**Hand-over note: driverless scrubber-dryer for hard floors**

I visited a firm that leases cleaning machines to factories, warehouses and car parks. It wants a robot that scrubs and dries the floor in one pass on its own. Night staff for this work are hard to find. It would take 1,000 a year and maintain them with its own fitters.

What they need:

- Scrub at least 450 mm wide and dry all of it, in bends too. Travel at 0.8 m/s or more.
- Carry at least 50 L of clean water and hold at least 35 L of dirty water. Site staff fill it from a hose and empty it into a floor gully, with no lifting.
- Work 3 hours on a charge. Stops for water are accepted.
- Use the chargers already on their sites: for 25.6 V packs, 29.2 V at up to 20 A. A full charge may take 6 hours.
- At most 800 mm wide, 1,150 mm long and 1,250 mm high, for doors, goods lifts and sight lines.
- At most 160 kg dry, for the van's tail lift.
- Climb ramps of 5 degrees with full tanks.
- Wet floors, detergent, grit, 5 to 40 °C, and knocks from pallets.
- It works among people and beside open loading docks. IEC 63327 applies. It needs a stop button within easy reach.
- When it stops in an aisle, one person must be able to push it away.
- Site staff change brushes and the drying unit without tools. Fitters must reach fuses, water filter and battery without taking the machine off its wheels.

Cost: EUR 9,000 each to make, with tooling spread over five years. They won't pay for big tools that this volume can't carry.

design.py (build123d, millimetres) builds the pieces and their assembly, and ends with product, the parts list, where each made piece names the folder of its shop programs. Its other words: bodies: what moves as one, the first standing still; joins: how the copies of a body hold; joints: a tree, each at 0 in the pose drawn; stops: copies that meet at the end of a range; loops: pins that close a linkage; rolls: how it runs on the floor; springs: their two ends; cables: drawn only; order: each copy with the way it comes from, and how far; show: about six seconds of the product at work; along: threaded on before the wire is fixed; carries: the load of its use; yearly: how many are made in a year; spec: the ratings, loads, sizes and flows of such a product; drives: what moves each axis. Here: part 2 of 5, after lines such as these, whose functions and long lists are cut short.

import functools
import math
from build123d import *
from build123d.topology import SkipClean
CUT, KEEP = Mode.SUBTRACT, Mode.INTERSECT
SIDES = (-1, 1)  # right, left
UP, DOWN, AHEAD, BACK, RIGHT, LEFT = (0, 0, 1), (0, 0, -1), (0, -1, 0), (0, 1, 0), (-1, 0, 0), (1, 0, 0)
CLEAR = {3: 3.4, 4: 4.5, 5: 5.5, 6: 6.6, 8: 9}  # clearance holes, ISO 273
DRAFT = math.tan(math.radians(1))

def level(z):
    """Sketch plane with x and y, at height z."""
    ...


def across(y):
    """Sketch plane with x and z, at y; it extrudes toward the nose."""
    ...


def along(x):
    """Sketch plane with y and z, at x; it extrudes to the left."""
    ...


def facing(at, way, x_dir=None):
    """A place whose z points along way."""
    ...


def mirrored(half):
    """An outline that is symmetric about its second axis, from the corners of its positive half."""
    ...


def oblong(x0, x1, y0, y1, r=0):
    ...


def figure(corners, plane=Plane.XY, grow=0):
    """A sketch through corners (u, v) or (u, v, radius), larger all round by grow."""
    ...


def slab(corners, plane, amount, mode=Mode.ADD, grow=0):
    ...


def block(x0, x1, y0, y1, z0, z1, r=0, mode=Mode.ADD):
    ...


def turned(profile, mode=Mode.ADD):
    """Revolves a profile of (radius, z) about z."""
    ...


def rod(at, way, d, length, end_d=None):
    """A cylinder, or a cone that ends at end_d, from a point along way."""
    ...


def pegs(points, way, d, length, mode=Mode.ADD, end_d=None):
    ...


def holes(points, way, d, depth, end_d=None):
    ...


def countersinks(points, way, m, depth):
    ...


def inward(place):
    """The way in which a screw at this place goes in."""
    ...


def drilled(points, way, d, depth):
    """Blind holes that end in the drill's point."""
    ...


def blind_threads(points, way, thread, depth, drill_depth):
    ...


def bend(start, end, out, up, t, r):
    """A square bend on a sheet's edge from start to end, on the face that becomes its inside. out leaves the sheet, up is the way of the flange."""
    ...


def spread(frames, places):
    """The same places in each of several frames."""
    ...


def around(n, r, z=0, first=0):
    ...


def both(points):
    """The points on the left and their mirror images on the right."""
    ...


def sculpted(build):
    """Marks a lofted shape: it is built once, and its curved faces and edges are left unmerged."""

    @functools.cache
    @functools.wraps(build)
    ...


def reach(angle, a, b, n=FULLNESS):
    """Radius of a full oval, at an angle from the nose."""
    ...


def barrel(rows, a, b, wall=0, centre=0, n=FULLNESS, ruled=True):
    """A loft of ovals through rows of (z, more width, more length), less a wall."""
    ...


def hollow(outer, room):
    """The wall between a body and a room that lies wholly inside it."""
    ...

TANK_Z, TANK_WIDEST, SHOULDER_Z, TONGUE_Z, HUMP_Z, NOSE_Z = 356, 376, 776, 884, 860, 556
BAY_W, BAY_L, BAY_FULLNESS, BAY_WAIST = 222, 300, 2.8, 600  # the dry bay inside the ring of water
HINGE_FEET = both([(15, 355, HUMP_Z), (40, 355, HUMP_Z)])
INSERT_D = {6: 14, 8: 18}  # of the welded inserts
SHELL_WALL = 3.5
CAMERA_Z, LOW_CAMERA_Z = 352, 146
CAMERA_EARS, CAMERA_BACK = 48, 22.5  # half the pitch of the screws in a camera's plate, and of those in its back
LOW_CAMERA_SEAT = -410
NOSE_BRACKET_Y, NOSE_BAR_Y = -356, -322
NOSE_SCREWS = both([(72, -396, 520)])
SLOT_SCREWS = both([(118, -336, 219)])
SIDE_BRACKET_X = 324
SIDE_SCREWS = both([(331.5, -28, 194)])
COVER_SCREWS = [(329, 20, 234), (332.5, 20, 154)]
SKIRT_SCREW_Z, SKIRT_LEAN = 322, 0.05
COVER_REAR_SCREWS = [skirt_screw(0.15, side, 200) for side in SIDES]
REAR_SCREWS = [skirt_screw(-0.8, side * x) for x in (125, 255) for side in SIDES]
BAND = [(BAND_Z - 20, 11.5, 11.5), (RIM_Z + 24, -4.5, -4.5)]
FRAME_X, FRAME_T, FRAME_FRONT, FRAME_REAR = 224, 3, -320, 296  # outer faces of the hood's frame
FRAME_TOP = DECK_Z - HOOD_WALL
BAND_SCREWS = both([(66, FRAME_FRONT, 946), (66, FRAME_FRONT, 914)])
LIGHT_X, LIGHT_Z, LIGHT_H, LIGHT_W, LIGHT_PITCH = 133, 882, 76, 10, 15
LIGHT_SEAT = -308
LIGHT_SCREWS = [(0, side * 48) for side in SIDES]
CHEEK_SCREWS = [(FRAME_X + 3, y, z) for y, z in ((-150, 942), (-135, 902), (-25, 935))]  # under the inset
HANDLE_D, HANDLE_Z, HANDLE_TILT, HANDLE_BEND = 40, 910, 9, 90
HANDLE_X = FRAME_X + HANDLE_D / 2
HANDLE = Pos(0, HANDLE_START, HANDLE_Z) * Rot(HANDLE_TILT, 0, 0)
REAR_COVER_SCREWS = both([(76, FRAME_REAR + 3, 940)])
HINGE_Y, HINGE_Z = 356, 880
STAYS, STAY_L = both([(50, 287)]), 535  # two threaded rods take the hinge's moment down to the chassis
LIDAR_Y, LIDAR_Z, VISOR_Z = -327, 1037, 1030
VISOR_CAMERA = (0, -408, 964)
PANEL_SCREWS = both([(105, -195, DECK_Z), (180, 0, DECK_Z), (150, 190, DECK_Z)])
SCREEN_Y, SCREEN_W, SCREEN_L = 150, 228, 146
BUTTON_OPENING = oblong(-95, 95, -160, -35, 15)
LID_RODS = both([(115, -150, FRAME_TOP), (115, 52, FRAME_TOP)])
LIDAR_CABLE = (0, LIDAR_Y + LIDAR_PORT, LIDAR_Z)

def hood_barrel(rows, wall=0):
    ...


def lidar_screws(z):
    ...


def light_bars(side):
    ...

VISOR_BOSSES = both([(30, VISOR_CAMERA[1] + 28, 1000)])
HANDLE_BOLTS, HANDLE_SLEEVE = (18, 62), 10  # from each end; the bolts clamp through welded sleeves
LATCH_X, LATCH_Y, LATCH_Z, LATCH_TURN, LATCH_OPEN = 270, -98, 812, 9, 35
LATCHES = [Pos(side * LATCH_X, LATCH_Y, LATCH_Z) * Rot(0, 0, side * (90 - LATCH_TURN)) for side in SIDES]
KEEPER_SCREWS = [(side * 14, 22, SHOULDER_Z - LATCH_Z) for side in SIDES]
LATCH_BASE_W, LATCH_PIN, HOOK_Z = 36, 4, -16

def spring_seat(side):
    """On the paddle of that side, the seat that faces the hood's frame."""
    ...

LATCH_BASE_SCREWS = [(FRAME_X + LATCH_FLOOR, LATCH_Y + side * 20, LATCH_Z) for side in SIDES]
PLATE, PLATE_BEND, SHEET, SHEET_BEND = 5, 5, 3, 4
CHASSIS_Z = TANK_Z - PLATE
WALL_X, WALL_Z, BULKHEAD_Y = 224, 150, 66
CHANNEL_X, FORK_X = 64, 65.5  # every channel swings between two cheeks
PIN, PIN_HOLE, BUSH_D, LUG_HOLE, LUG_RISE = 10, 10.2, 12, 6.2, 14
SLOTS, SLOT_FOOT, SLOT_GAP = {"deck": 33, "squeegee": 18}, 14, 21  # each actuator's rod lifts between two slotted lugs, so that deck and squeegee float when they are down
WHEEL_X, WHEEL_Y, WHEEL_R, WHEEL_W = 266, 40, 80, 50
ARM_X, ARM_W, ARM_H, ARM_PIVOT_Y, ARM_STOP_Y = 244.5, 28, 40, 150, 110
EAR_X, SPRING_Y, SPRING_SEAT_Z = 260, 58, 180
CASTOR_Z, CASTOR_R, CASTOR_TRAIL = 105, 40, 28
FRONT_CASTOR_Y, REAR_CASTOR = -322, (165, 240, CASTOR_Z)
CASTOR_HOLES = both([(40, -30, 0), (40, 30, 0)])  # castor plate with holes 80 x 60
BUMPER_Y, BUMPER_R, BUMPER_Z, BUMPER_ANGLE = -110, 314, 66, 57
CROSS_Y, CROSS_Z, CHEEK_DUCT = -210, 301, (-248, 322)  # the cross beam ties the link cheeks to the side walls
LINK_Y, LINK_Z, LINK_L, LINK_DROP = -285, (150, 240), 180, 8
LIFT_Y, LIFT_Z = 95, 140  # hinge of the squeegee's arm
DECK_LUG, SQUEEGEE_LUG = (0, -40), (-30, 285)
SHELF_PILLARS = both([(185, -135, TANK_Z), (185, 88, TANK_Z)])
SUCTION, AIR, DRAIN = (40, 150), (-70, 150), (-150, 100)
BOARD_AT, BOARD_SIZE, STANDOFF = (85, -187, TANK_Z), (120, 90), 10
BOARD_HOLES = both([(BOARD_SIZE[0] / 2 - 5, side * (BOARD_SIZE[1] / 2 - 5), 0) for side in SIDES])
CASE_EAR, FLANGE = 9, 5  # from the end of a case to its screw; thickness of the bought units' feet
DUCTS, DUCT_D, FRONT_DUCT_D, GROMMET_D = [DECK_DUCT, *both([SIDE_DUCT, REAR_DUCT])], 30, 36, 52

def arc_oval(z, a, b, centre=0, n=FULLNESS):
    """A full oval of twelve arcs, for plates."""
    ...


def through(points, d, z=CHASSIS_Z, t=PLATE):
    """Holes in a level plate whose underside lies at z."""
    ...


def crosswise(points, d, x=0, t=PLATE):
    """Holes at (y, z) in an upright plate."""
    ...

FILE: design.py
def make_lift_ear():
    with BuildPart() as ear:
        slab([(BULKHEAD_Y + PLATE, LIFT_Z - 16), (LIFT_Y + 16, LIFT_Z - 16, 15), (LIFT_Y + 16, LIFT_Z + 14, 15), (BULKHEAD_Y + 14, 212), (BULKHEAD_Y + PLATE, 212)], along(0), PLATE)
        crosswise([(LIFT_Y, LIFT_Z)], PIN_HOLE)
    return ear.part


def make_spring_seat():
    with BuildPart() as seat:
        block(WALL_X + PLATE, EAR_X + PLATE, SPRING_Y - 22, ARM_PIVOT_Y + 25, -PLATE / 2, PLATE / 2)
        through([(ARM_X, SPRING_Y)], CLEAR[8], -PLATE / 2)
    return seat.part


def make_wheel_ear():
    with BuildPart() as ear:
        slab([(-22, SPRING_SEAT_Z - WHEEL_R), (-18, -18, 16), (18, -18, 16), (22, SPRING_SEAT_Z - WHEEL_R)], along(0), PLATE)
        crosswise([(0, 0)], PIN_HOLE)
    return ear.part


def make_link_cheek():
    with BuildPart() as cheek:
        front, foot = NOSE_BAR_Y + PLATE, CASTOR_Z + PLATE
        slab([(front, foot), (LINK_Y + 8, foot), (LINK_Y + 20, foot + 20, 10), (LINK_Y + 20, 270, 30), (CROSS_Y, CROSS_Z), (CROSS_Y, CHASSIS_Z), (front, CHASSIS_Z)], along(0), PLATE)
        crosswise([CHEEK_DUCT], DUCT_D)
        crosswise([(LINK_Y, z) for z in LINK_Z], PIN_HOLE)
    return cheek.part


def make_nose_plate():
    with BuildPart() as plate:
        pegs([(0, BUMPER_Y, CASTOR_Z)], UP, 2 * BUMPER_R, PLATE)
        slab(mirrored([(250, -440), (250, -235, 8), (195, -235, 15), (150, LINK_Y + 10, 15)]), level(CASTOR_Z), PLATE, KEEP)
        through([(x, y + FRONT_CASTOR_Y) for x, y, z in CASTOR_HOLES], CLEAR[8], CASTOR_Z)
    return plate.part


def curved(profile, angle, mode=Mode.ADD):
    """Revolves a profile of (radius, z) about z, through angle to each side of +y."""
    revolve(figure(profile, Plane.YZ.rotated((0, 0, -angle))), Axis.Z, 2 * angle, mode=mode)


def make_bumper_carrier():
    with BuildPart() as carrier:
        curved(oblong(BUMPER_R - SHEET, BUMPER_R, BUMPER_Z, CASTOR_Z), BUMPER_ANGLE - 1)
    return carrier.part


def make_nose_bracket():
    with BuildPart() as plate:
        face = across(NOSE_BRACKET_Y + PLATE)
        slab(oblong(-84, 84, CAMERA_Z - 20, NOSE_SCREWS[0][2] + 12, 8), face, PLATE)
        slab(oblong(-55, 55, CAMERA_Z + 35, NOSE_SCREWS[0][2] - 20, 15), face, PLATE, CUT)
        for points, d in ((NOSE_SCREWS, 5), (both([(CAMERA_EARS, 0, CAMERA_Z)]), 3), (both([(CAMERA_BACK, 0, CAMERA_Z)]), 8)):
            holes([(x, NOSE_BRACKET_Y, z) for x, y, z in points], BACK, d, PLATE)
    return plate.part


def make_nose_bar():
    with BuildPart() as bar:
        x, _, z = SLOT_SCREWS[1]
        slab(oblong(-x - 10, x + 10, z - 12, z + 12, 5), across(NOSE_BAR_Y + PLATE), PLATE)
        holes([(x, NOSE_BAR_Y, z) for x, y, z in SLOT_SCREWS], BACK, 5, PLATE)
    return bar.part


def make_castor_bracket():
    """About the castor's swivel; its foot reaches the side wall toward +x."""
    foot, leg, half = WALL_X - REAR_CASTOR[0], -55, 45
    with BuildPart() as bracket:
        block(leg + PLATE_BEND, foot, -half, half, 0, PLATE)
        bend((leg + PLATE_BEND, -half, PLATE), (leg + PLATE_BEND, half, PLATE), RIGHT, UP, PLATE, PLATE_BEND)
        slab(mirrored([(half, PLATE + PLATE_BEND), (half, 40, 10), (18, 110, 30), (18, CHASSIS_Z - CASTOR_Z)]), along(leg), -PLATE)
        through(CASTOR_HOLES, CLEAR[8], 0)
    return bracket.part


def make_side_bracket():
    """Built for the left side, about the height of its middle screw; the right one is turned over."""
    x, front, middle = SIDE_BRACKET_X - PLATE, -41, SIDE_SCREWS[0][2]
    with BuildPart() as bracket:
        face = [(front + PLATE_BEND, 30), (-10, 30, 5), (8, 50, 5), (32, 50, 6)]
        slab([*face, *((c[0], -c[1], *c[2:]) for c in face[::-1])], along(x), PLATE)
        bend((x, front + PLATE_BEND, -30), (x, front + PLATE_BEND, 30), AHEAD, RIGHT, PLATE, PLATE_BEND)
        slab(oblong(WALL_X + PLATE, x - PLATE_BEND, -30, 30), across(front), PLATE)
        crosswise([(y, z - middle) for _, y, z in (SIDE_SCREWS[0], *COVER_SCREWS)], 5, x, PLATE)
    return bracket.part


SKIRT_BRACKET_Z = -SHELL_WALL - 0.4
SKIRT_BRACKETS = spread([*COVER_REAR_SCREWS, *REAR_SCREWS], [(0, 0, SKIRT_BRACKET_Z)])


def make_skirt_bracket():
    """About its screw: x points up, z out to the skirt."""
    root = -PLATE - PLATE_BEND
    top = lambda z: ((CHASSIS_Z - SKIRT_SCREW_Z) * math.hypot(1, SKIRT_LEAN) - SKIRT_LEAN * (z + SKIRT_BRACKET_Z), z)
    with BuildPart() as bracket:
        slab([(-12, 11), (-12, -9, 4), (12, -9, 4), (12, 11)], level(0), -PLATE)
        bend((-12, 11, -PLATE), (12, 11, -PLATE), BACK, DOWN, PLATE, PLATE_BEND)
        slab([(-12, root), (12, root), (12, root - 7), top(-21), top(-48), (5, -48, 5), (-12, -25, 5)], across(11 + PLATE_BEND + PLATE), PLATE)
        holes([(0, 0, 0)], DOWN, 5, PLATE)
    return bracket.part


def make_lug():
    """About its hole; an actuator hangs from it."""
    with BuildPart() as lug:
        slab([(-20, -LUG_RISE), (20, -LUG_RISE), (7, 9, 6), (-7, 9, 6)], along(-PLATE / 2), PLATE)
        crosswise([(0, 0)], LUG_HOLE, -PLATE / 2)
    return lug.part


def upright_slot(y, low, high, x, t):
    """A slot for a 6 mm pin, whose centre can go from low to high."""
    r = LUG_HOLE / 2
    slab(oblong(y - r, y + r, low - r, high + r, r), along(x), t, CUT)


def slotted(length):
    """About the pin at the top of its slot."""
    with BuildPart() as lug:
        slab([(-20, -length - SLOT_FOOT), (20, -length - SLOT_FOOT), (9, 10, 8), (-9, 10, 8)], along(0), PLATE)
        upright_slot(0, -length, 0, 0, PLATE)
    return lug.part


def make_slotted_lug():
    return slotted(SLOTS["squeegee"])


def make_deck_lug():
    return slotted(SLOTS["deck"])


def channel(flange, y0, y1, z, way):
    """A channel along y whose web has its inside at z, with flanges up (way 1) or down (way -1)."""
    flat = CHANNEL_X - PLATE - PLATE_BEND
    block(-flat, flat, y0, y1, *sorted((z, z - way * PLATE)))
    for side in SIDES:
        bend((side * flat, y0, z), (side * flat, y1, z), (side, 0, 0), (0, 0, way), PLATE, PLATE_BEND)
        slab([(y1, z + way * PLATE_BEND), *flange, (y0, z + way * PLATE_BEND)], along(side * CHANNEL_X), -side * PLATE)


def bush_seats(points):
    crosswise(points, BUSH_D, -CHANNEL_X, 2 * CHANNEL_X)


FORK_SLACK = 1.5  # between the clips, for the scatter and the coat of a welded fork
PIN_GRIP, CLIP_GROOVE = FORK_X + PLATE + FORK_SLACK / 2, (8, 1.1)  # grooves for DIN 6799 8


def make_pivot_pin():
    r, lip, end = CLIP_GROOVE[0] / 2, PIN_GRIP + CLIP_GROOVE[1], PIN_GRIP + 4.3
    with BuildPart() as pin:
        half = [(PIN / 2, PIN_GRIP), (r, PIN_GRIP), (r, lip), (PIN / 2, lip), (PIN / 2, end - 0.8), (PIN / 2 - 0.8, end), (0, end)]
        turned([*half, *((r, -z) for r, z in half[::-1])])
    return pin.part


# ---------------------------------------------------------------- drive wheels: z runs outward from the tyre's inner face, x up

WHEELS = [facing((side * WHEEL_X, WHEEL_Y, WHEEL_R), (side, 0, 0), UP) for side in SIDES]
AXLE_D, AXLE_BORE, AXLE_PORT, AXLE_KEY, CARRIER_KEY = 20, 9, 8, (6, 6, 20), (6, 6, 14)
ARM_BACK = ARM_X - ARM_W / 2 - WHEEL_X  # a lock nut bears here, and draws the axle's shoulder against the arm
AXLE_END, AXLE_THREAD, AXLE_COLLAR, AXLE_NUT, CABLE_SEAL = ARM_BACK - 7.5, 9, 28, (32, 6), (12, 8)
AXLE_KEY_AT, AXLE_PORT_Z = (ARM_BACK + ARM_W / 2, AXLE_D / 2 - 3.5), 14.5
ARM_ENDS, ARM_KEYWAY, SPRING_THREAD, RIM_THREAD = (WHEEL_Y - 20, ARM_PIVOT_Y + 18), 12.8, (13, 17), (12, 15)
RIM_D, RIM_BORE, RIM_Z0, RIM_Z1, RIM_SCREWS = 140, 124, 5, 45, around(6, 66)
COVER_R, CAP_Z, CAP_DIMPLE, TIGHT, SLIDING = 72.5, 56, 14, 0.01, 0.005  # the bearings' outer rings turn with the wheel and are tight; the inner ones slide on
STATOR_D, STATOR_BORE, WEB_Z0, WEB_Z1, CARRIER_SEAT = 113, 86, 14, 22, 22
CARRIER_KEY_AT, CARRIER_KEYWAY = ((WEB_Z0 + WEB_Z1) / 2, CARRIER_SEAT / 2 - 3.5), 13.8
LEAD_CHANNEL, LEAD_DEPTH, BRAKE_LEAD = oblong(-6, 6, 3, 53, 5.5), 4.5, (0, 24, WEB_Z1)  # the leads lie potted in the carrier, clear of all that turns
INNER_BEARING, OUTER_BEARING, BEARING_W = (37, 25), (28, 15), 7  # 6805 and 6902
SHIM_ROOM, END_PLAY = 0.8, 0.05  # a shim behind the 6902 bears the wheel's side loads, so that the brake keeps its gap
INNER_BEARING_Z, OUTER_BEARING_Z, COVER_T, SPIGOT, SEAL_Z, AXLE_PLAY = 2, 44, 4, 4, -6.5, 0.8
O_CORD, O_GROOVE_R, O_GROOVE_W = 1.5, RIM_BORE / 2 - 1.15, 2  # an O-ring on each spigot, squeezed by 23%
O_GROOVES = (RIM_Z0 + 0.5, RIM_Z1 - 0.5 - O_GROOVE_W)
BRAKE_D, BRAKE_BORE, BRAKE_FACE, BRAKE_GAP, BRAKE_LEAF = 80, 40, 39.5, 0.3, 0.5
BRAKE_SCREWS, ARMATURE_SCREWS = around(3, 30, WEB_Z0, 30), around(3, 30, RIM_Z1 - BRAKE_LEAF, 90)
READER_SCREWS = both([(10, 35, WEB_Z0)])


def keyway(size, z, floor, mode=CUT):
    """The seat of a parallel key (DIN 6885 A) on the +x side of a shaft along z."""
    width, height, length = size
    slab(oblong(-width / 2, width / 2, z - length / 2, z + length / 2, width / 2), along(floor), height, mode)


def make_axle():
    r, inner, seat, outer = AXLE_D / 2, INNER_BEARING[1] / 2 - SLIDING, CARRIER_SEAT / 2 + 0.02, OUTER_BEARING[1] / 2 - SLIDING
    shoulder, collar, step, end = ARM_BACK + ARM_W, INNER_BEARING_Z + BEARING_W, OUTER_BEARING_Z - SHIM_ROOM, OUTER_BEARING_Z + BEARING_W
    with BuildPart() as axle:
        inboard = [(0, AXLE_END), (r - 0.7, AXLE_END), (r, AXLE_END + 0.7), (r, shoulder), (inner - 0.5, shoulder), (inner, shoulder + 0.9), (inner, collar), (AXLE_COLLAR / 2, collar), (AXLE_COLLAR / 2, WEB_Z0)]
        turned([*inboard, (seat, WEB_Z0), (seat, WEB_Z1 + 4), (seat - 0.5, WEB_Z1 + 5), (9.5, WEB_Z1 + 5), (9.5, step), (outer, step), (outer, end - 0.5), (outer - 0.5, end), (0, end)])
        drilled([(0, 0, AXLE_END)], UP, AXLE_BORE, AXLE_PORT_Z + 4 - AXLE_END)
        holes([(0, 0, AXLE_END)], UP, *CABLE_SEAL)
        holes([(0, 0, AXLE_PORT_Z)], BACK, AXLE_PORT, 15)  # the cable's sheath ends in the bore; its cores turn out here singly, and are potted
        keyway(AXLE_KEY, *AXLE_KEY_AT)
        keyway((CARRIER_KEY[0], 8, CARRIER_KEY[2]), *CARRIER_KEY_AT)
    return axle.part


def make_stator_carrier():
    with BuildPart() as carrier:
        r, bore, room = STATOR_BORE / 2 - 0.03, CARRIER_SEAT / 2, BRAKE_D / 2 + 0.3
        turned([(bore, WEB_Z0 + 0.5), (bore + 0.5, WEB_Z0), (r + 2, WEB_Z0), (r + 2, WEB_Z0 + 1), (r, WEB_Z0 + 1), (r, 35.5), (r - 0.5, 36), (room, 36), (room, WEB_Z1), (bore, WEB_Z1)])
        block(0, CARRIER_KEYWAY, -CARRIER_KEY[0] / 2, CARRIER_KEY[0] / 2, WEB_Z0, WEB_Z1, mode=CUT)
        slab(LEAD_CHANNEL, level(WEB_Z0), LEAD_DEPTH, CUT)
        countersinks(BRAKE_SCREWS, UP, 4, WEB_Z1 - WEB_Z0)
        holes(READER_SCREWS, UP, 3, WEB_Z1 - WEB_Z0)
        holes([BRAKE_LEAD], DOWN, 4, WEB_Z1 - WEB_Z0)
    return carrier.part


def make_rim():
    with BuildPart() as rim:
        turned([(RIM_BORE / 2, RIM_Z0 + 0.5), (RIM_BORE / 2 + 0.5, RIM_Z0), (RIM_D / 2, RIM_Z0), (RIM_D / 2, RIM_Z1), (RIM_BORE / 2 + 0.5, RIM_Z1), (RIM_BORE / 2, RIM_Z1 - 0.5)])
        for z, way in ((RIM_Z0, UP), (RIM_Z1, DOWN)):
            blind_threads([(x, y, z) for x, y, _ in RIM_SCREWS], way, 4, *RIM_THREAD)
    return rim.part


def o_ring_groove(z):
    turned(oblong(O_GROOVE_R, RIM_BORE / 2, z, z + O_GROOVE_W), CUT)


def make_inner_cover():
    spigot, face, inside, seat = RIM_BORE / 2 - 0.03, RIM_Z0 - COVER_T, RIM_Z0 + SPIGOT, INNER_BEARING[0] / 2 - TIGHT
    with BuildPart() as cover:
        bore = [(24.97, inside + 2), (seat + 0.5, inside + 2), (seat, inside + 1.5), (seat, INNER_BEARING_Z), (17.5, INNER_BEARING_Z), (17.5, SEAL_Z + 0.5), (18, SEAL_Z), (23, SEAL_Z)]
        turned([*bore, (30, face), (COVER_R, face), (COVER_R, RIM_Z0), (spigot, RIM_Z0), (spigot, inside - 0.5), (spigot - 0.5, inside), (24.97, inside)])
        o_ring_groove(O_GROOVES[0])
        countersinks([(x, y, face) for x, y, z in RIM_SCREWS], UP, 4, COVER_T)
    return cover.part


def make_outer_cover():
    spigot, face, inside = RIM_BORE / 2 - 0.03, RIM_Z1 + COVER_T, RIM_Z1 - SPIGOT
    seat, shoulder, room = OUTER_BEARING[0] / 2 - TIGHT, OUTER_BEARING_Z + BEARING_W, BRAKE_D / 2 + 1.5
    with BuildPart() as cover:
        bore = [(0, shoulder + AXLE_PLAY), (12.5, shoulder + AXLE_PLAY), (12.5, shoulder), (seat, shoulder), (seat, RIM_Z1 + 0.5), (seat + 0.5, RIM_Z1), (room, RIM_Z1), (room, inside)]
        rings = [(COVER_R, face), (57, face), (55.5, face + 1), (43, face + 1), (41.5, face + 2), (22, face + 2), (19, CAP_Z), (CAP_DIMPLE / 2, CAP_Z), (CAP_DIMPLE / 2, CAP_Z - 1), (0, CAP_Z - 1)]
        turned([*bore, (spigot - 0.5, inside), (spigot, inside + 0.5), (spigot, RIM_Z1), (COVER_R, RIM_Z1), *rings])
        o_ring_groove(O_GROOVES[1])
        countersinks([(x, y, face) for x, y, z in RIM_SCREWS], DOWN, 4, COVER_T)
        holes(ARMATURE_SCREWS, UP, 4, CAP_Z - RIM_Z1)
    return cover.part


def make_tyre():
    with BuildPart() as tyre:
        middle = WHEEL_W / 2
        half = [(WHEEL_R, middle - 5), (WHEEL_R - 0.6, 0, 4), (COVER_R + 0.7, 0), (COVER_R + 0.5, RIM_Z0), (RIM_D / 2 + 0.05, RIM_Z0)]
        turned([*half, *((c[0], WHEEL_W - c[1], *c[2:]) for c in half[::-1])])
    return tyre.part


def make_wheel_arm():
    with BuildPart() as arm:
        block(-ARM_W / 2, ARM_W / 2, *ARM_ENDS, -ARM_H / 2, ARM_H / 2)
        for y, d in ((WHEEL_Y, AXLE_D + 0.02), (ARM_STOP_Y, 8), (ARM_PIVOT_Y, BUSH_D)):
            crosswise([(y, 0)], d, -ARM_W / 2, ARM_W)
        block(-ARM_W / 2, ARM_W / 2, WHEEL_Y - AXLE_KEY[0] / 2, WHEEL_Y + AXLE_KEY[0] / 2, 0, ARM_KEYWAY, mode=CUT)
        holes([(0, WHEEL_Y, ARM_H / 2)], DOWN, 8, ARM_H / 2)
        blind_threads([(0, SPRING_Y, ARM_H / 2)], DOWN, 8, *SPRING_THREAD)
    return arm.part


ARM_SPRING = {"wire": 4, "outer": 25, "active_coils": 12, "free_length": 103, "fitted_length": SPRING_SEAT_Z - WHEEL_R - ARM_H / 2}


def coil(spring):
    with BuildPart() as tube:
        turned(oblong(spring["outer"] / 2 - spring["wire"], spring["outer"] / 2, 0, spring["fitted_length"]))
    return tube.part


def make_wheel_spring():
    return coil(ARM_SPRING)


# ---------------------------------------------------------------- brush deck: built about the point on the floor between the brushes

BRUSH_X, BRUSH_Y, BRUSH_R = 132, -56, 131
BRUSH_DECK = Pos(0, BRUSH_Y, 0)
SHROUD = BRUSH_DECK * Pos(0, 0, -0.1)  # the plate's powder coat lies between them
BRUSHES = [Pos(side * BRUSH_X, BRUSH_Y, 0) for side in SIDES]
SHROUD_R, SHROUD_Z, SHROUD_WALL, BRUSH_PLATE_Z = 118, 44, 3, 85
BRUSH_PLATE_TOP = BRUSH_PLATE_Z + PLATE
MOTOR_HOLES = both([(37, side * 37, 0) for side in SIDES])
MOTOR_SCREWS = [(side * BRUSH_X + x, y, BRUSH_PLATE_Z) for side in SIDES for x, y, z in MOTOR_HOLES]
NOZZLES = both([(BRUSH_X, -65, BRUSH_PLATE_TOP)])
SHROUD_SCREWS = both([(40, side * 80, BRUSH_PLATE_Z - SHROUD_WALL) for side in SIDES])
DECK_PIVOTS = [(LINK_Y + LINK_L * math.cos(math.radians(LINK_DROP)), z - LINK_L * math.sin(math.radians(LINK_DROP))) for z in LINK_Z]
LINKS = [Pos(0, LINK_Y, z) * Rot(-LINK_DROP, 0, 0) for z in LINK_Z]
HUB_Z, HUB_T, HUB_TOP, HUB_FLOOR, SHAFT_D, SHAFT_KEY = 52, 11, 80, 50, 15, (5, 5, 20)
DRIVE_PIN_SEAT = 8.03  # the pins are bonded in
DRIVE_PINS, MAGNETS, MAGNET_POCKET, HUB_KEYWAY = around(3, 38, HUB_Z), around(3, 36, HUB_Z, 60), (15.25, 5.1), 9.8


def stadium(r, z):
    return figure(oblong(-BRUSH_X - r, BRUSH_X + r, -r, r, r), level(z))


def make_brush_plate():
    with BuildPart() as plate:
        extrude(stadium(SHROUD_R - 12, BRUSH_PLATE_Z), PLATE, dir=UP)
        through(both([(BRUSH_X, 0)]), 50.2, BRUSH_PLATE_Z)
        through(MOTOR_SCREWS, CLEAR[6], BRUSH_PLATE_Z)
        through(NOZZLES, 8, BRUSH_PLATE_Z)
        through(SHROUD_SCREWS, 5, BRUSH_PLATE_Z)
    return plate.part


def make_deck_cheek():
    (y, low), (_, high) = DECK_PIVOTS
    with BuildPart() as cheek:
        slab([(y - 30, BRUSH_PLATE_TOP), (y + 60, BRUSH_PLATE_TOP), (y + 14, high + 16, 14), (y - 17, high + 16, 14)], along(0), PLATE)
        crosswise(DECK_PIVOTS, PIN_HOLE)
    return cheek.part


def shroud_body(wall=0, low=SHROUD_Z):
    with BuildPart() as body:
        r, lean = SHROUD_R - wall, 3
        extrude(stadium(r + (SHROUD_Z - low) * math.tan(math.radians(lean)), low), BRUSH_PLATE_Z - wall - low, dir=UP, taper=lean)
        fillet(body.edges().group_by(Axis.Z)[-1], 9 - wall)
    return body.part


def shroud_holes():
    return [(both([(BRUSH_X, 0)]), 60), ([*NOZZLES, *MOTOR_SCREWS], 12), (SHROUD_SCREWS, CLEAR[5])]


def make_shroud():
    with BuildPart() as shroud:
        add(shroud_body())
        add(shroud_body(SHROUD_WALL), mode=CUT)
        for points, d in shroud_holes():
            through(points, d, BRUSH_PLATE_Z - SHROUD_WALL, SHROUD_WALL)
    return shroud.part


def make_link():
    with BuildPart() as link:
        channel([(LINK_L + 14, -14, 13), (-14, -14, 13)], -14, LINK_L + 14, 22, -1)
        block(-34, 34, 20, LINK_L - 20, 22, 22 + PLATE, 15, CUT)
        bush_seats([(0, 0), (LINK_L, 0)])
    return link.part


def make_brush_hub():
    with BuildPart() as hub:
        bore, top = SHAFT_D / 2 + 0.01, HUB_Z + HUB_T
        turned([(bore, HUB_FLOOR), (12, HUB_FLOOR), (12, 42), (19, 42), (20, 43), (20, HUB_Z), (49.5, HUB_Z), (50, HUB_Z + 0.5), (50, top - 1), (49, top), (18, top), (18, HUB_TOP - 1), (17, HUB_TOP), (bore + 0.5, HUB_TOP), (bore, HUB_TOP - 0.5)])
        block(0, HUB_KEYWAY, -SHAFT_KEY[0] / 2, SHAFT_KEY[0] / 2, HUB_FLOOR, HUB_TOP, mode=CUT)
        holes(DRIVE_PINS, UP, DRIVE_PIN_SEAT, HUB_T)
        drilled(MAGNETS, UP, *MAGNET_POCKET)
    return hub.part


# ---------------------------------------------------------------- squeegee

SWING_Y, SWING, SWING_STOP, LIFT_FLOOR = 200, 30, 55, 107
YOKE_Z, YOKE_T, YOKE_BEND, YOKE_HUB_D = 92, 8, 12, 30
BOSS_Z, BOSS_D, BOSS_L, BOSS_SEAT = LIFT_FLOOR - PLATE, 35, 38, 20  # the swing bolt's shoulder stands so deep in its boss
KNOB_X, KNOB_Y, KNOB_SLEEVE = 246, 420, 40
YOKE_FRONT, YOKE_FLANGE = KNOB_Y - 22, (150, 232)
BEAM_Z, BLADE_T, STRAP_T, STRAP_Z, BLADE_SCREW_Z = 62, 3, 2, 18, 40
BEAM_TOP = BEAM_Z + SHEET
FRONT_ARC, FRONT_R, FRONT_ANGLE, FRONT_SCREWS = -371, 811, 21, range(-18, 19, 9)  # centre, inner radius of the blade, half angle, screws
REAR_ARC, REAR_R, REAR_ANGLE, REAR_BLADE_SCREWS = -88, 582, 34, range(-28, 29, 14)
FRONT_NOTCHES = range(-18, 19, 4)
ROLLERS, ROLLER_D, ROLLER_Z, ROLLER_T = both([(288, 360, BEAM_TOP)]), 98, 78, 16
STUB_Y, STUB_Z, STUB_D, STUB_L = 468.5, STRAP_Z + SHEET, 40, 104  # it stands on the channel's roof and takes a hose of 40 bore
TAIL_X, TAIL_Y, TAIL_Z, TAIL_R, TAIL_SET = 115, 535, 29, 25, 3  # the blades fold back 4 mm until these wheels carry
POST_SPIGOT, KNOB_THREAD, ROLLER_THREAD = 10, 19, 12


def make_lift_arm():
    front, end = LIFT_Y - 14, SQUEEGEE_LUG[1] + 27
    with BuildPart() as arm:
        channel([(end, LIFT_FLOOR + 22, 5), (LIFT_Y + 25, LIFT_Z + 16, 30), (front, LIFT_Z + 16, 13)], front, end, LIFT_FLOOR, 1)
        bush_seats([(LIFT_Y, LIFT_Z)])
        block(-34, 34, front + 20, SWING_Y - 35, LIFT_FLOOR - PLATE, LIFT_FLOOR, 12, CUT)
        through([(0, SWING_Y)], BOSS_D + 0.3, BOSS_Z)
        through([(0, SWING_Y + SWING_STOP)], CLEAR[8], BOSS_Z)
    return arm.part


def make_swing_boss():
    with BuildPart() as boss:
        r, seat = BOSS_D / 2, 8.02
        turned([(seat, BOSS_SEAT), (seat, 0.5), (seat + 0.5, 0), (r - 0.5, 0), (r, 0.5), (r, BOSS_L - 0.5), (r - 0.5, BOSS_L), (6, BOSS_L), (6, BOSS_SEAT)])
    return boss.part


def make_yoke():
    inner, outer = YOKE_FLANGE
    edge, top = YOKE_FRONT + YOKE_BEND, YOKE_Z + YOKE_T
    with BuildPart() as yoke:
        tongue = [(26, SWING_Y - 26, 22), (58, SWING_Y + 48, 30), (36, SWING_Y + 100, 60), (36, YOKE_FRONT - 5, 30), (inner - 25, YOKE_FRONT - 5, 8)]
        bar = [(inner - 12, edge + 3, 3), (inner, edge + 3), (inner, edge), (outer, edge), (outer, edge + 3), (outer + 8, edge + 3, 2), (outer + 10, KNOB_Y - 15, 3), (KNOB_X + 18, KNOB_Y - 15, 8), (KNOB_X + 18, KNOB_Y + 22, 12)]
        slab(mirrored([*tongue, *bar]), level(YOKE_Z), YOKE_T)
        for side in SIDES:
            bend((side * inner, edge, top), (side * outer, edge, top), AHEAD, UP, YOKE_T, YOKE_BEND)
            slab([(side * x, z, r) for x, z, r in ((inner, top + YOKE_BEND, 0), (outer, top + YOKE_BEND, 0), (outer, top + 30, 4), (inner, top + 30, 4))], across(YOKE_FRONT), YOKE_T)
        through([(0, SWING_Y)], YOKE_HUB_D + 0.3, YOKE_Z, YOKE_T)
        through(both([(KNOB_X, KNOB_Y)]), CLEAR[8], YOKE_Z, YOKE_T)
        with BuildSketch(level(YOKE_Z)):  # the stop screw's head runs in this slot
            SlotArc(Edge.make_circle(SWING_STOP, Plane((0, SWING_Y, 0)), 90 - SWING + 0.3, 90 + SWING - 0.3), 13.6)
        extrude(amount=YOKE_T, mode=CUT)
    return yoke.part


YOKE_HUB_L, YOKE_HUB_TOP = 37.6, BOSS_Z - 1.2


def make_yoke_hub():
    with BuildPart() as hub:
        r = YOKE_HUB_D / 2
        half = [(9, 0.5), (9.5, 0), (r - 0.5, 0), (r, 0.5)]
        turned([*half, *((x, YOKE_HUB_L - z) for x, z in half[::-1])])
    return hub.part


def make_beam():
    with BuildPart() as beam:
        pegs([(0, REAR_ARC, BEAM_Z)], UP, 2 * (REAR_R + 8), SHEET)
        holes([(0, FRONT_ARC, BEAM_Z)], UP, 2 * (FRONT_R - 6), SHEET)
        block(-318, 318, 300, 520, BEAM_Z, BEAM_TOP, mode=KEEP)
        for side in SIDES:
            x, y, flat = ROLLERS[1][0], ROLLERS[1][1], TAIL_X - SHEET_BEND
            slab([(side * u, v, r) for u, v, r in ((x - 50, y + 55, 0), (x - 16, y - 20, 14), (x + 24, y - 20, 18), (318, y + 38, 0))], level(BEAM_Z), SHEET)
            slab([(side * u, v, r) for u, v, r in ((50, 480, 0), (flat - 8, 480, 0), (flat - 4, TAIL_Y - 17, 0), (flat, TAIL_Y - 17, 0), (flat, TAIL_Y + 17, 0), (78, TAIL_Y + 17, 10))], level(BEAM_Z), SHEET)
            bend((side * flat, TAIL_Y - 17, BEAM_Z), (side * flat, TAIL_Y + 17, BEAM_Z), (side, 0, 0), DOWN, SHEET, SHEET_BEND)
            slab([(TAIL_Y - 17, BEAM_Z - SHEET_BEND), (TAIL_Y - 17, TAIL_Z - 14, 10), (TAIL_Y + 17, TAIL_Z - 14, 10), (TAIL_Y + 17, BEAM_Z - SHEET_BEND)], along(side * TAIL_X), side * SHEET)
        upright_slot(TAIL_Y, TAIL_Z - TAIL_SET, TAIL_Z + TAIL_SET, -TAIL_X - SHEET, 2 * (TAIL_X + SHEET))
        through([*ROLLERS, *both([(KNOB_X, KNOB_Y)])], POST_SPIGOT + 0.2, BEAM_Z, SHEET)
        through([(0, STUB_Y)], STUB_D + 0.3, BEAM_Z, SHEET)
    return beam.part


def make_channel_roof():
    """It keeps the channel between the blades low, so that the air runs fast enough to carry the water."""
    with BuildPart() as roof:
        pegs([(0, REAR_ARC, STRAP_Z)], UP, 2 * (REAR_R - PLATE - 0.15), SHEET)
        holes([(0, FRONT_ARC, STRAP_Z)], UP, 2 * (FRONT_R + BLADE_T + PLATE + 0.15), SHEET)
        block(-280, 280, 300, 520, STRAP_Z, STUB_Z, mode=KEEP)
        through([(0, STUB_Y)], STUB_D - 6, STRAP_Z, SHEET)
    return roof.part


def radial(r, angle, z=BLADE_SCREW_Z):
    """A place on an arc about z, at an angle from +y, that looks outward."""
    way = Vector(math.sin(math.radians(angle)), math.cos(math.radians(angle)), 0)
    return facing(way * r + Vector(0, 0, z), tuple(way))


def hoop(r, t, low, high, angle, screws, d):
    """A rolled strip about the centre of its arc, with its screw holes."""
    with BuildPart() as strip:
        curved(oblong(r, r + t, low, high), angle)
        add([rod(place.position, inward(place), d, t + 2) for place in (radial(r + t + 1, a) for a in screws)], mode=CUT)
    return strip.part


HOOPS = {  # inner radius, thickness, lower and upper edge, half angle, screws, hole
    "front strap": (FRONT_R - STRAP_T, STRAP_T, STRAP_Z, BEAM_Z - 2, FRONT_ANGLE - 0.5, FRONT_SCREWS, CLEAR[5]),
    "front blade": (FRONT_R, BLADE_T, 0, BEAM_Z, FRONT_ANGLE, FRONT_SCREWS, CLEAR[5]),
    "front strip": (FRONT_R + BLADE_T, PLATE, STRAP_Z, BEAM_Z, FRONT_ANGLE - 0.5, FRONT_SCREWS, 5),
    "rear strip": (REAR_R - PLATE, PLATE, STRAP_Z, BEAM_Z, REAR_ANGLE - 4, REAR_BLADE_SCREWS, 5),
    "rear blade": (REAR_R, BLADE_T, 0, BEAM_Z, REAR_ANGLE, REAR_BLADE_SCREWS, CLEAR[5]),
    "rear strap": (REAR_R + BLADE_T, STRAP_T, STRAP_Z, BEAM_Z - 2, REAR_ANGLE - 1, REAR_BLADE_SCREWS, CLEAR[5]),
}
NOTCH_W, NOTCH_H = 5, 9


def make_front_strap():
    return hoop(*HOOPS["front strap"])


def make_front_blade():
    with BuildPart() as blade:
        add(hoop(*HOOPS["front blade"]))
        with Locations([radial(FRONT_R, angle, 0) for angle in FRONT_NOTCHES]):  # the water passes here
            Box(NOTCH_W, 2 * NOTCH_H, 10, mode=CUT)
    return blade.part


def make_front_strip():
    return hoop(*HOOPS["front strip"])


def make_rear_strip():
    return hoop(*HOOPS["rear strip"])


def make_rear_blade():
    return hoop(*HOOPS["rear blade"])


def make_rear_strap():
    return hoop(*HOOPS["rear strap"])


def make_suction_stub():
    with BuildPart() as stub:
        turned(oblong(STUB_D / 2 - 2, STUB_D / 2, 0, STUB_L))
    return stub.part


def post(profile, thread, depth):
    """Stands on z = 0 with a spigot in the beam, and is tapped from the top."""
    top, r = profile[-1][1], POST_SPIGOT / 2
    turned([(0, -SHEET), (r - 0.5, -SHEET), (r, 0.5 - SHEET), (r, 0), *profile, (0, top)])
    blind_threads([(0, 0, top)], DOWN, thread, depth, depth + 3)


def make_knob_post():
    with BuildPart() as part:
        post([(11, 0), (11, YOKE_Z - BEAM_TOP - 0.5), (10.5, YOKE_Z - BEAM_TOP)], 8, KNOB_THREAD)
    return part.part


def make_roller_post():
    seat = ROLLER_Z - BEAM_TOP
    with BuildPart() as part:
        post([(9, 0), (9, seat), (4.95, seat), (4.95, seat + ROLLER_T), (4.5, seat + ROLLER_T + 0.5)], 5, ROLLER_THREAD)
    return part.part


# ---------------------------------------------------------------- recovery tank on its shelf

PILLAR_L, PILLAR_D, PILLAR_THREAD = 205, 16, (16, 19)
SHELF_Z = TANK_Z + PILLAR_L
RECOVERY_Z, RECOVERY_TOP, RECOVERY_WAIST, RECOVERY_BEVEL = SHELF_Z + PLATE, 860, 700, 22
RECOVERY_W, RECOVERY_L, RECOVERY_Y, RECOVERY_WALL = 212, 268, -20, 8
RECOVERY_FEET = both([(168, -88, RECOVERY_Z), (168, 10, RECOVERY_Z)])  # near the wall, where the vacuum hardly lifts the floor
MOUTH = oblong(-140, 140, -215, 180, 80)
PIPE_D, PIPE_WALL, PIPE_BEND, SPIGOT_D = 40, 1.5, 60, 24
CUFF_D, CUFF_L = 46, 18  # sockets of the blower and the float cage, each with a rubber cuff
SUCTION_Z, AIR_Z, AIR_TOP = 320, CHASSIS_Z - CUFF_L, 830
SLEEVE_D, SLEEVE_TOP = 52, 783
SUCTION_TURN, SUCTION_SPOUT = 135, 45  # the pipe turns over, and points down into the basket
SUCTION_LEG = PIPE_BEND * math.tan(math.radians(SUCTION_TURN / 2))
SUCTION_CORNER = Vector(0, 0, SLEEVE_TOP + 2 + SUCTION_LEG)
SUCTION_PATH = [(0, 0, SUCTION_Z), SUCTION_CORNER, SUCTION_CORNER + Vector(UP).rotate(Axis.X, SUCTION_TURN) * (SUCTION_LEG + SUCTION_SPOUT)]
BASKET_AT, BASKET_SIZE, BASKET_WALL = (SUCTION[0], -44, RECOVERY_Z + RECOVERY_WALL), (130, 160, 165), 2
RIB_RISE = 28  # two long and two short ribs stiffen the floor against the vacuum, and the basket stands between them
FLOOR_RIBS = [
    *(oblong(-132, 132, y - 17, y + 17, 15) for y in (BASKET_AT[1] + side * 106 for side in SIDES)),
    *(oblong(x - 15, x + 15, BASKET_AT[1] - 20, BASKET_AT[1] + 20, 14) for x in (BASKET_AT[0] + side * 92 for side in SIDES)),
]
COLLAR_Z, COLLAR_T, COLLAR_SQUEEZE = 738, 12, 2  # a foam collar shuts the bay round the tank, and drains as a gutter
TRUNK_Y, TRUNKS = 268, {"hub": (-50, 7), "screen": (-37, 8), "lidar": (-24, 6), "stop": (-11, 5)}  # x and diameter of the cables to the hood
GUTTER_DRAIN, GUTTER_D = (18, 276), 16


def make_pillar():
    with BuildPart() as pillar:
        r = PILLAR_D / 2
        turned([(0, 0), (r - 0.5, 0), (r, 0.5), (r, PILLAR_L - 0.5), (r - 0.5, PILLAR_L), (0, PILLAR_L)])
        for z, way in ((0, UP), (PILLAR_L, DOWN)):
            blind_threads([(0, 0, z)], way, 6, *PILLAR_THREAD)
    return pillar.part


def make_shelf():
    with BuildPart() as shelf:
        extrude(arc_oval(SHELF_Z, RECOVERY_W + 2, RECOVERY_L - 8, RECOVERY_Y, BAY_FULLNESS), PLATE, dir=UP)
        through([SUCTION, AIR], SLEEVE_D + 16, SHELF_Z)
        through([DRAIN], 56, SHELF_Z)
        through(RECOVERY_FEET, CLEAR[8], SHELF_Z)  # the tank's pins stand loosely in these
        countersinks([(x, y, RECOVERY_Z) for x, y, z in SHELF_PILLARS], DOWN, 6, PLATE)
    return shelf.part

def floor_rib(outline, wall):
    with BuildPart() as rib:
        extrude(figure(outline, level(RECOVERY_Z - 4), wall + 8), RIB_RISE + 4 + wall, dir=UP, taper=14)
        fillet(rib.edges().group_by(Axis.Z)[-1], 6 + wall)
    return rib.part


@sculpted
def recovery_body(wall=0):
    edge = RECOVERY_BEVEL + 10
    rows = [(RECOVERY_Z - 10, -3 - edge), (RECOVERY_Z + RECOVERY_BEVEL, -3), (RECOVERY_WAIST, 0), (RECOVERY_TOP - RECOVERY_BEVEL, -3), (RECOVERY_TOP + 10, -3 - edge)]
    with BuildPart() as body:
        add(barrel([(z, out, out) for z, out in rows], RECOVERY_W, RECOVERY_L, wall, RECOVERY_Y, BAY_FULLNESS + wall / 250))  # fuller inside, for an even wall
        block(-300, 300, -300, 300, RECOVERY_Z + wall, RECOVERY_TOP - wall, mode=KEEP)
        add([floor_rib(outline, wall) for outline in FLOOR_RIBS], mode=CUT)
    return body.part


def recovery_holes():
    floor = [*((p, SLEEVE_D) for p in (SUCTION, AIR)), (DRAIN, SPIGOT_D), *((p, INSERT_D[6]) for p in RECOVERY_FEET)]
    return [((p[0], p[1], RECOVERY_Z), UP, d, RECOVERY_WALL + 4) for p, d in floor]


@sculpted
def make_recovery_tank():
    with BuildPart() as tank:
        add(hollow(recovery_body(), recovery_body(RECOVERY_WALL)), clean=False)
        slab(MOUTH, level(RECOVERY_TOP), -RECOVERY_WALL - 4, CUT)
        add([rod(*hole) for hole in recovery_holes()], mode=CUT)
    return tank.part


def tube(path, d, wall):
    with BuildSketch(Plane(origin=path @ 0, z_dir=path % 0), mode=Mode.PRIVATE) as section:
        Circle(d / 2)
        Circle(d / 2 - wall, mode=CUT)
    with BuildPart() as pipe:
        sweep(section.sketch, path=path)
    return pipe.part


def make_suction_pipe():
    with BuildLine() as path:
        FilletPolyline(*SUCTION_PATH, radius=PIPE_BEND)
    return tube(path.wire(), PIPE_D, PIPE_WALL)


def make_air_pipe():
    with BuildPart() as pipe:
        turned(oblong(PIPE_D / 2 - PIPE_WALL, PIPE_D / 2, AIR_Z, AIR_TOP))
    return pipe.part


def oval_corners(a, b, centre=0):
    """A bay-shaped oval as 24 round corners, for a steel rule."""
    spot = lambda t: Vector(math.sin(t), -math.cos(t)) * reach(t, a, b, BAY_FULLNESS)
    tangents = [(spot(t), spot(t + 1e-4) - spot(t - 1e-4)) for t in (math.tau * (k + 0.5) / 24 for k in range(24))]
    corners = []
    for (p, u), (q, v) in zip(tangents, [*tangents[1:], tangents[0]]):
        corner = p + u * ((q - p).cross(v).Z / u.cross(v).Z)
        leg = min((corner - p).length, (corner - q).length) - 0.5
        corners.append((corner.X, corner.Y + centre, leg / math.tan(math.radians(u.get_angle(v)) / 2)))
    return corners


def make_bay_collar():
    bay, tank = DRAFT * (COLLAR_Z - BAY_WAIST) + COLLAR_SQUEEZE, 1 + COLLAR_SQUEEZE
    with BuildPart() as collar:
        slab(oval_corners(BAY_W + bay, BAY_L + bay), level(COLLAR_Z), COLLAR_T)
        slab(oval_corners(RECOVERY_W - tank, RECOVERY_L - tank, RECOVERY_Y), level(COLLAR_Z), COLLAR_T, CUT)
        for at, d in [*((p, 8) for p in STAYS), *(((x, TRUNK_Y), d) for x, d in TRUNKS.values()), (GUTTER_DRAIN, GUTTER_D)]:
            through([at], d - 0.5, COLLAR_Z, COLLAR_T)
    return collar.part


def basket_body(wall=0):
    w, l, h = BASKET_SIZE
    with BuildPart() as body:
        loft([figure(oblong(-w / 2, w / 2, -l / 2, l / 2, 25), level(z), -wall - 0.04 * (h - z)) for z in (8 + wall, h)], ruled=True)
    return body.part


def make_basket():
    with BuildPart() as basket:
        add(basket_body())
        add(basket_body(BASKET_WALL), mode=CUT)
        for side in SIDES:  # runners
            loft([figure(oblong(side * 46 - t, side * 46 + t, -50 - t, 50 + t), level(z)) for z, t in ((0, 0.7), (8, 0.9))], ruled=True)
        for k in range(-5, 6):  # the water drains through these slots
            block(-38, 38, 11 * k - 2, 11 * k + 2, 8, 8 + BASKET_WALL, 1.5, CUT)
    return basket.part


# ---------------------------------------------------------------- frame, lid and hinge of the hood

FRAME_Z = FRAME_TOP - FRAME_T
SEAL_T, SEAL_W, SEAL_SQUEEZE = 16, 14, 5  # free height, width, and how far the shut lid bends the lip
SEAL_EDGE, SEAL_HEEL, SEAL_LIP, SEAL_BITE = 2, (6, 9), 2, 0.3
LID_Z, LID_ROD_L = RECOVERY_TOP + SEAL_T - SEAL_SQUEEZE, 180  # the lid hangs between nuts on four rods, and is set to its tank, 3 up to 8 down
STOP_PAD, STOP_STUD = (26, 5), 22  # four wide feet bear the vacuum's pull beside the tank's wall, and save the seal from being crushed
LID_STOPS = both([(171, y, RECOVERY_TOP + STOP_PAD[1]) for y in (LATCH_Y, 60)])
LID_LEVEL = (-60, -100, LID_Z + PLATE)
RIB_Y, RIB_H = (-22, 80), 30  # front faces of the cross ribs
HOOD_HUB = (facing((0, RIB_Y[0] + PLATE, FRAME_Z - RIB_H / 2), BACK), 80, 28, 40)  # on the front rib
HOOD_HUB_SCREWS = spread(HOOD_HUB[:1], both([(HOOD_HUB[1] / 2 + CASE_EAR, 0, FLANGE)]))
STRUT_FOOT, STRUT_HEAD = (282, 856), (46, 992)
HINGE_FLOOR, HINGE_ENDS, HINGE_NECK = HUMP_Z + PLATE, (STAYS[0][1] - 10, HINGE_Y + 24), STRUT_FOOT[0] + 17
HANDLE_SCREWS = [tuple((HANDLE * Pos(side * (HANDLE_X + HANDLE_D / 2), y, 0)).position) for side in SIDES for y in HANDLE_BOLTS]
LATCH_SEATS = [place * spring_seat(side) for place, side in zip(LATCHES, SIDES)]
LATCH_SPRING = {"wire": 0.9, "outer": 10, "active_coils": 10, "free_length": 52, "fitted_length": round(LATCH_SEATS[1].position.X - FRAME_X, 2)}


def make_hood_frame():
    side_x, front, rear, root = FRAME_X - FRAME_T, FRAME_FRONT + FRAME_T, FRAME_REAR - FRAME_T, FRAME_Z - SHEET_BEND
    x, nose, tail = side_x - SHEET_BEND, front + SHEET_BEND, rear - SHEET_BEND
    with BuildPart() as frame:
        web = [(36, LIDAR_Y - 6, 5), (42, nose + 5, 2), (52, nose + 5), (52, nose), (80, nose), (80, nose + 5), (x - 5, -160), (x, -160), (x, 100), (x - 5, 100), (205, 165, 40), (160, 235, 40), (95, tail - 5), (95, tail), (67, tail), (67, tail - 5)]
        slab(mirrored(web), level(FRAME_Z), FRAME_T)
        for side in SIDES:
            bend((side * x, -160, FRAME_Z), (side * x, 100, FRAME_Z), (side, 0, 0), DOWN, FRAME_T, SHEET_BEND)
            slab([(-160, root), (-160, 800, 10), (-35, 800, 10), (-20, 860, 20), (100, 895, 10), (100, root)], along(side * side_x), side * FRAME_T)
            bend((side * 52, nose, FRAME_Z), (side * 80, nose, FRAME_Z), AHEAD, DOWN, FRAME_T, SHEET_BEND)
            slab([(side * 52, root), (side * 52, 904, 6), (side * 80, 904, 6), (side * 80, root)], across(front), FRAME_T)
            bend((side * 67, tail, FRAME_Z), (side * 95, tail, FRAME_Z), BACK, DOWN, FRAME_T, SHEET_BEND)
            slab([(side * 67, root), (side * 67, 928, 6), (side * 95, 928, 6), (side * 95, root)], across(FRAME_REAR), FRAME_T)
        for opening in (BUTTON_OPENING, oblong(-90, 90, SCREEN_Y - 58, SCREEN_Y + 58, 10)):
            slab(opening, level(FRAME_Z), FRAME_T, CUT)
        for points, d in (([*PANEL_SCREWS, *lidar_screws(0)], CLEAR[4]), (LID_RODS, CLEAR[8]), ([LIDAR_CABLE], 12)):
            through(points, d, FRAME_Z, FRAME_T)
        seat = LATCH_SEATS[1].position
        for points, d in ((CHEEK_SCREWS, CLINCH_HOLE), (LATCH_BASE_SCREWS, CLEAR[5]), (HANDLE_SCREWS[2:], CLEAR[6]), ([tuple(seat)], CLEAR[4])):
            crosswise([p[1:] for p in points], d, -FRAME_X, 2 * FRAME_X)
        holes(BAND_SCREWS, BACK, CLEAR[4], FRAME_T)
        holes([(x, rear, z) for x, y, z in REAR_COVER_SCREWS], BACK, CLINCH_HOLE, FRAME_T)
    return frame.part


def make_hood_rib():
    x, low = FRAME_X - FRAME_T - 0.2, FRAME_Z - RIB_H
    with BuildPart() as rib:
        slab(mirrored([(x, low), (x, FRAME_Z, 6)]), across(PLATE), PLATE)
        holes([(place.position.X, 0, place.position.Z) for place in HOOD_HUB_SCREWS], BACK, 5, PLATE)
    return rib.part


def make_hood_arm():
    """It runs from the hinge to the ribs; its heel meets the hinge's base when the hood is open."""
    heel, front = HINGE_Y + HINGE_Z - HINGE_FLOOR, RIB_Y[0] - 10
    with BuildPart() as arm:
        upper = [(heel, HINGE_Z + 22, 1), (HINGE_Y - 30, HINGE_Z + 24, 10), (FRAME_REAR - 14, FRAME_Z), (front, FRAME_Z)]
        lower = [(front, 970, 8), (90, 950, 60), (275, 903, 20), (HINGE_Y - 36, HINGE_Z - 12, 20), (heel, HINGE_Z - 12, 12)]
        slab([*upper, *lower], along(0), PLATE)
        slab(oblong(SCREEN_Y - 56, SCREEN_Y + 56, FRAME_Z - 8, FRAME_Z + 10, 5), along(0), PLATE, CUT)  # under the screen
        for y in RIB_Y:
            block(0, PLATE, y - 0.15, y + PLATE + 0.15, FRAME_Z - RIB_H, FRAME_Z, mode=CUT)
        crosswise([(HINGE_Y, HINGE_Z)], BUSH_D)
        crosswise([STRUT_HEAD], 8.2)
    return arm.part


def make_lid():
    with BuildPart() as lid:
        slab(MOUTH, level(LID_Z), PLATE, grow=SEAL_W + 4)
        for x, y, z in LID_STOPS[1::2]:
            block(-x - 12, x + 12, y - 16, y + 16, LID_Z, LID_Z + PLATE, 10)
        through(LID_STOPS, 6, LID_Z)
        through(LID_RODS, CLEAR[8], LID_Z)
        through([LID_LEVEL], 16.3, LID_Z)
    return lid.part


def make_lid_seal():
    """Its lip points outward, so that the air presses it on the tank; its heel stands against the vacuum."""
    inner = MOUTH[1][0] + SEAL_EDGE
    heel, tip, root, land = inner + SEAL_HEEL[0], inner + SEAL_W, SEAL_T - SEAL_HEEL[1], SEAL_SQUEEZE - SEAL_BITE
    with BuildPart() as seal:
        base = [(inner, root, 1), (inner, SEAL_T), (tip, SEAL_T), (tip, SEAL_T - SEAL_LIP), (heel, SEAL_T - SEAL_LIP, 1)]
        lip = [(heel, root + SEAL_LIP, 1), (tip, land + SEAL_LIP), (tip, land), (tip - SEAL_LIP, land), (heel, root)]
        sweep(figure([*base, *lip], across(0)), path=figure(MOUTH).wire())
    return seal.part


def make_hinge_base():
    with BuildPart() as base:
        x, tongue, (front, back) = FORK_X + PLATE + 5, STAYS[1][0] + 9, HINGE_ENDS
        slab(mirrored([(tongue, front, 5), (tongue, HINGE_NECK, 3), (x, HINGE_NECK), (x, back, 3)]), level(HUMP_Z), PLATE)
        through(HINGE_FEET, CLEAR[6], HUMP_Z)
        through(STAYS, CLEAR[8], HUMP_Z)
    return base.part


def make_hinge_ear():
    """The left one carries the gas spring's foot."""
    back, (y, z) = HINGE_ENDS[1], STRUT_FOOT
    with BuildPart() as ear:
        slab([(HINGE_NECK - 1, HINGE_FLOOR), (back - 3, HINGE_FLOOR), (back - 3, HINGE_Z + 16, 8), (y - 11, HINGE_Z + 10, 14), (y - 11, z - 11, 10), (y + 11, z - 11, 10)], along(0), PLATE)
        crosswise([(HINGE_Y, HINGE_Z)], PIN_HOLE)
        crosswise([STRUT_FOOT], LUG_HOLE)
    return ear.part


THIN = 2


def make_keeper():
    """In the frame of its latch."""
    half, foot, web, lip = 30, SHOULDER_Z - LATCH_Z, 7, HOOK_Z + 0.4
    with BuildPart() as keeper:
        block(-half, half, web + 2 * THIN, 31, foot, foot + THIN)
        bend((-half, web + 2 * THIN, foot + THIN), (half, web + 2 * THIN, foot + THIN), AHEAD, UP, THIN, THIN)
        block(-half, half, web, web + THIN, foot + 2 * THIN, lip - THIN)
        bend((-half, web, lip - THIN), (half, web, lip - THIN), UP, AHEAD, THIN, THIN)
        block(-half, half, -3, web - THIN, lip, lip + THIN)
        through(KEEPER_SCREWS, CLEAR[6], foot, THIN)
    return keeper.part


def make_latch_spring():
    return coil(LATCH_SPRING)


# ---------------------------------------------------------------- light bars, camera mounts and boards

DIFFUSER_T, BOARD_T, LIGHT_BOARD = 2, 1.6, (28, 110)


@sculpted
def light_pipes(wall=0, root=LIGHT_SEAT):
    with BuildPart() as pipes:
        for outline in light_bars(1):
            loft([figure(outline, across(y), -0.2 - wall - 0.01 * (LIGHT_SEAT - y)) for y in (root, LIGHT_SEAT - 40)], ruled=True)
        add(hood_barrel(BAND, wall - 0.3), mode=KEEP)
    return pipes.part


@sculpted
def make_left_diffuser():
    w, h = LIGHT_BOARD
    with BuildPart() as diffuser:
        slab(oblong(LIGHT_X - w / 2, LIGHT_X + w / 2, LIGHT_Z - h / 2, LIGHT_Z + h / 2, 3), across(LIGHT_SEAT + DIFFUSER_T), DIFFUSER_T)
        add(light_pipes())
        add(light_pipes(1.8, LIGHT_SEAT + DIFFUSER_T), mode=CUT)
        holes([(LIGHT_X + u, LIGHT_SEAT, LIGHT_Z + v) for u, v in LIGHT_SCREWS], BACK, 3.2, DIFFUSER_T)
    return diffuser.part


@sculpted
def make_right_diffuser():
    with BuildPart() as diffuser:
        add(make_left_diffuser().mirror(Plane.YZ))
    return diffuser.part


def board(size, screws):
    with BuildPart() as bare:
        block(-size[0] / 2, size[0] / 2, -size[1] / 2, size[1] / 2, 0, BOARD_T, 3)
        through(screws, 3.2, 0, BOARD_T)
    return bare.part


def make_light_board():
    return board(LIGHT_BOARD, LIGHT_SCREWS)


def make_control_board():
    return board(BOARD_SIZE, BOARD_HOLES)


CAMERA_SIZE = (80, 18, 16)
CAMERAS = [facing(at, AHEAD) for at in ((0, LOW_CAMERA_SEAT, LOW_CAMERA_Z), (0, NOSE_BRACKET_Y - THIN, CAMERA_Z), Vector(VISOR_CAMERA) + Vector(0, CAMERA_SIZE[2], 0))]
CAMERA_SCREWS = both([(CAMERA_BACK, 0, 0)])


def make_camera_plate():
    with BuildPart() as plate:
        block(-CAMERA_EARS - 6, CAMERA_EARS + 6, -8, 8, -THIN, 0, 3)
        through([*CAMERA_SCREWS, *both([(CAMERA_EARS, 0)])], CLEAR[3], -THIN, THIN)
    return plate.part


def make_camera_angle():
    top, back = VISOR_BOSSES[0][2] - VISOR_CAMERA[2], CAMERAS[2].position.Y - VISOR_BOSSES[0][1]
    with BuildPart() as angle:
        block(-38, 38, -8, top - 2 * THIN, -THIN, 0)
        bend((-38, top - 2 * THIN, -THIN), (38, top - 2 * THIN, -THIN), BACK, DOWN, THIN, THIN)
        slab(oblong(-38, 38, back - 6, -2 * THIN), across(top), THIN)
        through(CAMERA_SCREWS, CLEAR[3], -THIN, THIN)
        holes([(x, top, back) for x, y, z in VISOR_BOSSES], AHEAD, CLEAR[3], THIN)
    return angle.part


# ---------------------------------------------------------------- standard parts

HEADS = {  # diameter and height of the head, width of the socket
    "ISO4762": {3: (5.5, 3, 2.5), 4: (7, 4, 3), 5: (8.5, 5, 4), 6: (10, 6, 5), 8: (13, 8, 6)},
    "ISO7380": {3: (5.7, 1.65, 2), 4: (7.6, 2.2, 2.5), 5: (9.5, 2.75, 3), 6: (10.5, 3.3, 4)},
    "ISO10642": {4: (8.96, 2.48, 2.5), 5: (11.2, 3.1, 3), 6: (13.44, 3.72, 4)},
    "ISO4026": {8: (8, 0, 4)},
    "TAPPING": {2.9: (5.5, 2.4, 2), 4.2: (8, 3.5, 3)},
}
NUTS = {4: (7, 3.2, 5), 5: (8, 4.7, 6.2), 6: (10, 5.2, 7), 8: (13, 6.8, 9.2)}  # width and height by ISO 4032, and the height with a nylon insert
CLINCH_HOLE = 6.4  # for a self-clinching nut M5
CLIPS = {3.2: (7, 0.6), 5: (11, 0.7), 8: (16, 1)}  # DIN 6799: outside, thickness
SHOULDERS = {8: (6, 11, 2.6, 13, 5.5, 4), 16: (12, 18, 4, 24, 10, 8)}  # ISO 7379: thread, its length, neck, head, its height, socket


def hexagon(width, z0, z1, mode=Mode.ADD):
    slab([p[:2] for p in around(6, width / math.sqrt(3))], level(z0), z1 - z0, mode)


@functools.cache
def make_screw(standard, d, length):
    head, high, key = HEADS[standard][d]
    r, sunk = d / 2, standard in ("ISO10642", "ISO4026")
    crown = {
        "ISO4762": [(r, 0), (head / 2, 0), (head / 2, 0.9 * high), (head / 2 - 0.1 * high, high)],
        "ISO10642": [(r, -high), (head / 2, 0)],
        "ISO4026": [(r, 0)],
    }.get(standard, [(r, 0), (head / 2, 0), (head / 2, 0.2 * high), (0.38 * head, 0.75 * high), (0.22 * head, high)])
    with BuildPart() as screw:
        turned([(0, -length), (0.8 * r, -length), (r, 0.2 * r - length), *crown, (0, crown[-1][1])])
        hexagon(key, -0.4 * d if sunk else 0.4 * high, high + 1, CUT)
    return screw.part


@functools.cache
def make_nut(d, locking=False):
    width, high, collar = NUTS[d]
    with BuildPart() as nut:
        hexagon(width, 0, high)
        pegs([(0, 0, 0)], UP, 0.9 * width, collar if locking else high)
        holes([(0, 0, 0)], UP, d, collar)
    return nut.part


def make_clinch_nut():
    return fitting([(2.5, -0.9), (CLINCH_HOLE / 2, -0.9), (CLINCH_HOLE / 2, 0), (4.35, 0), (4.35, 2), (2.5, 2)])


def make_threaded_rod(d, length):
    return fitting([(0, -length), (0.4 * d, -length), (d / 2, 0.1 * d - length), (d / 2, 0), (0, 0)])
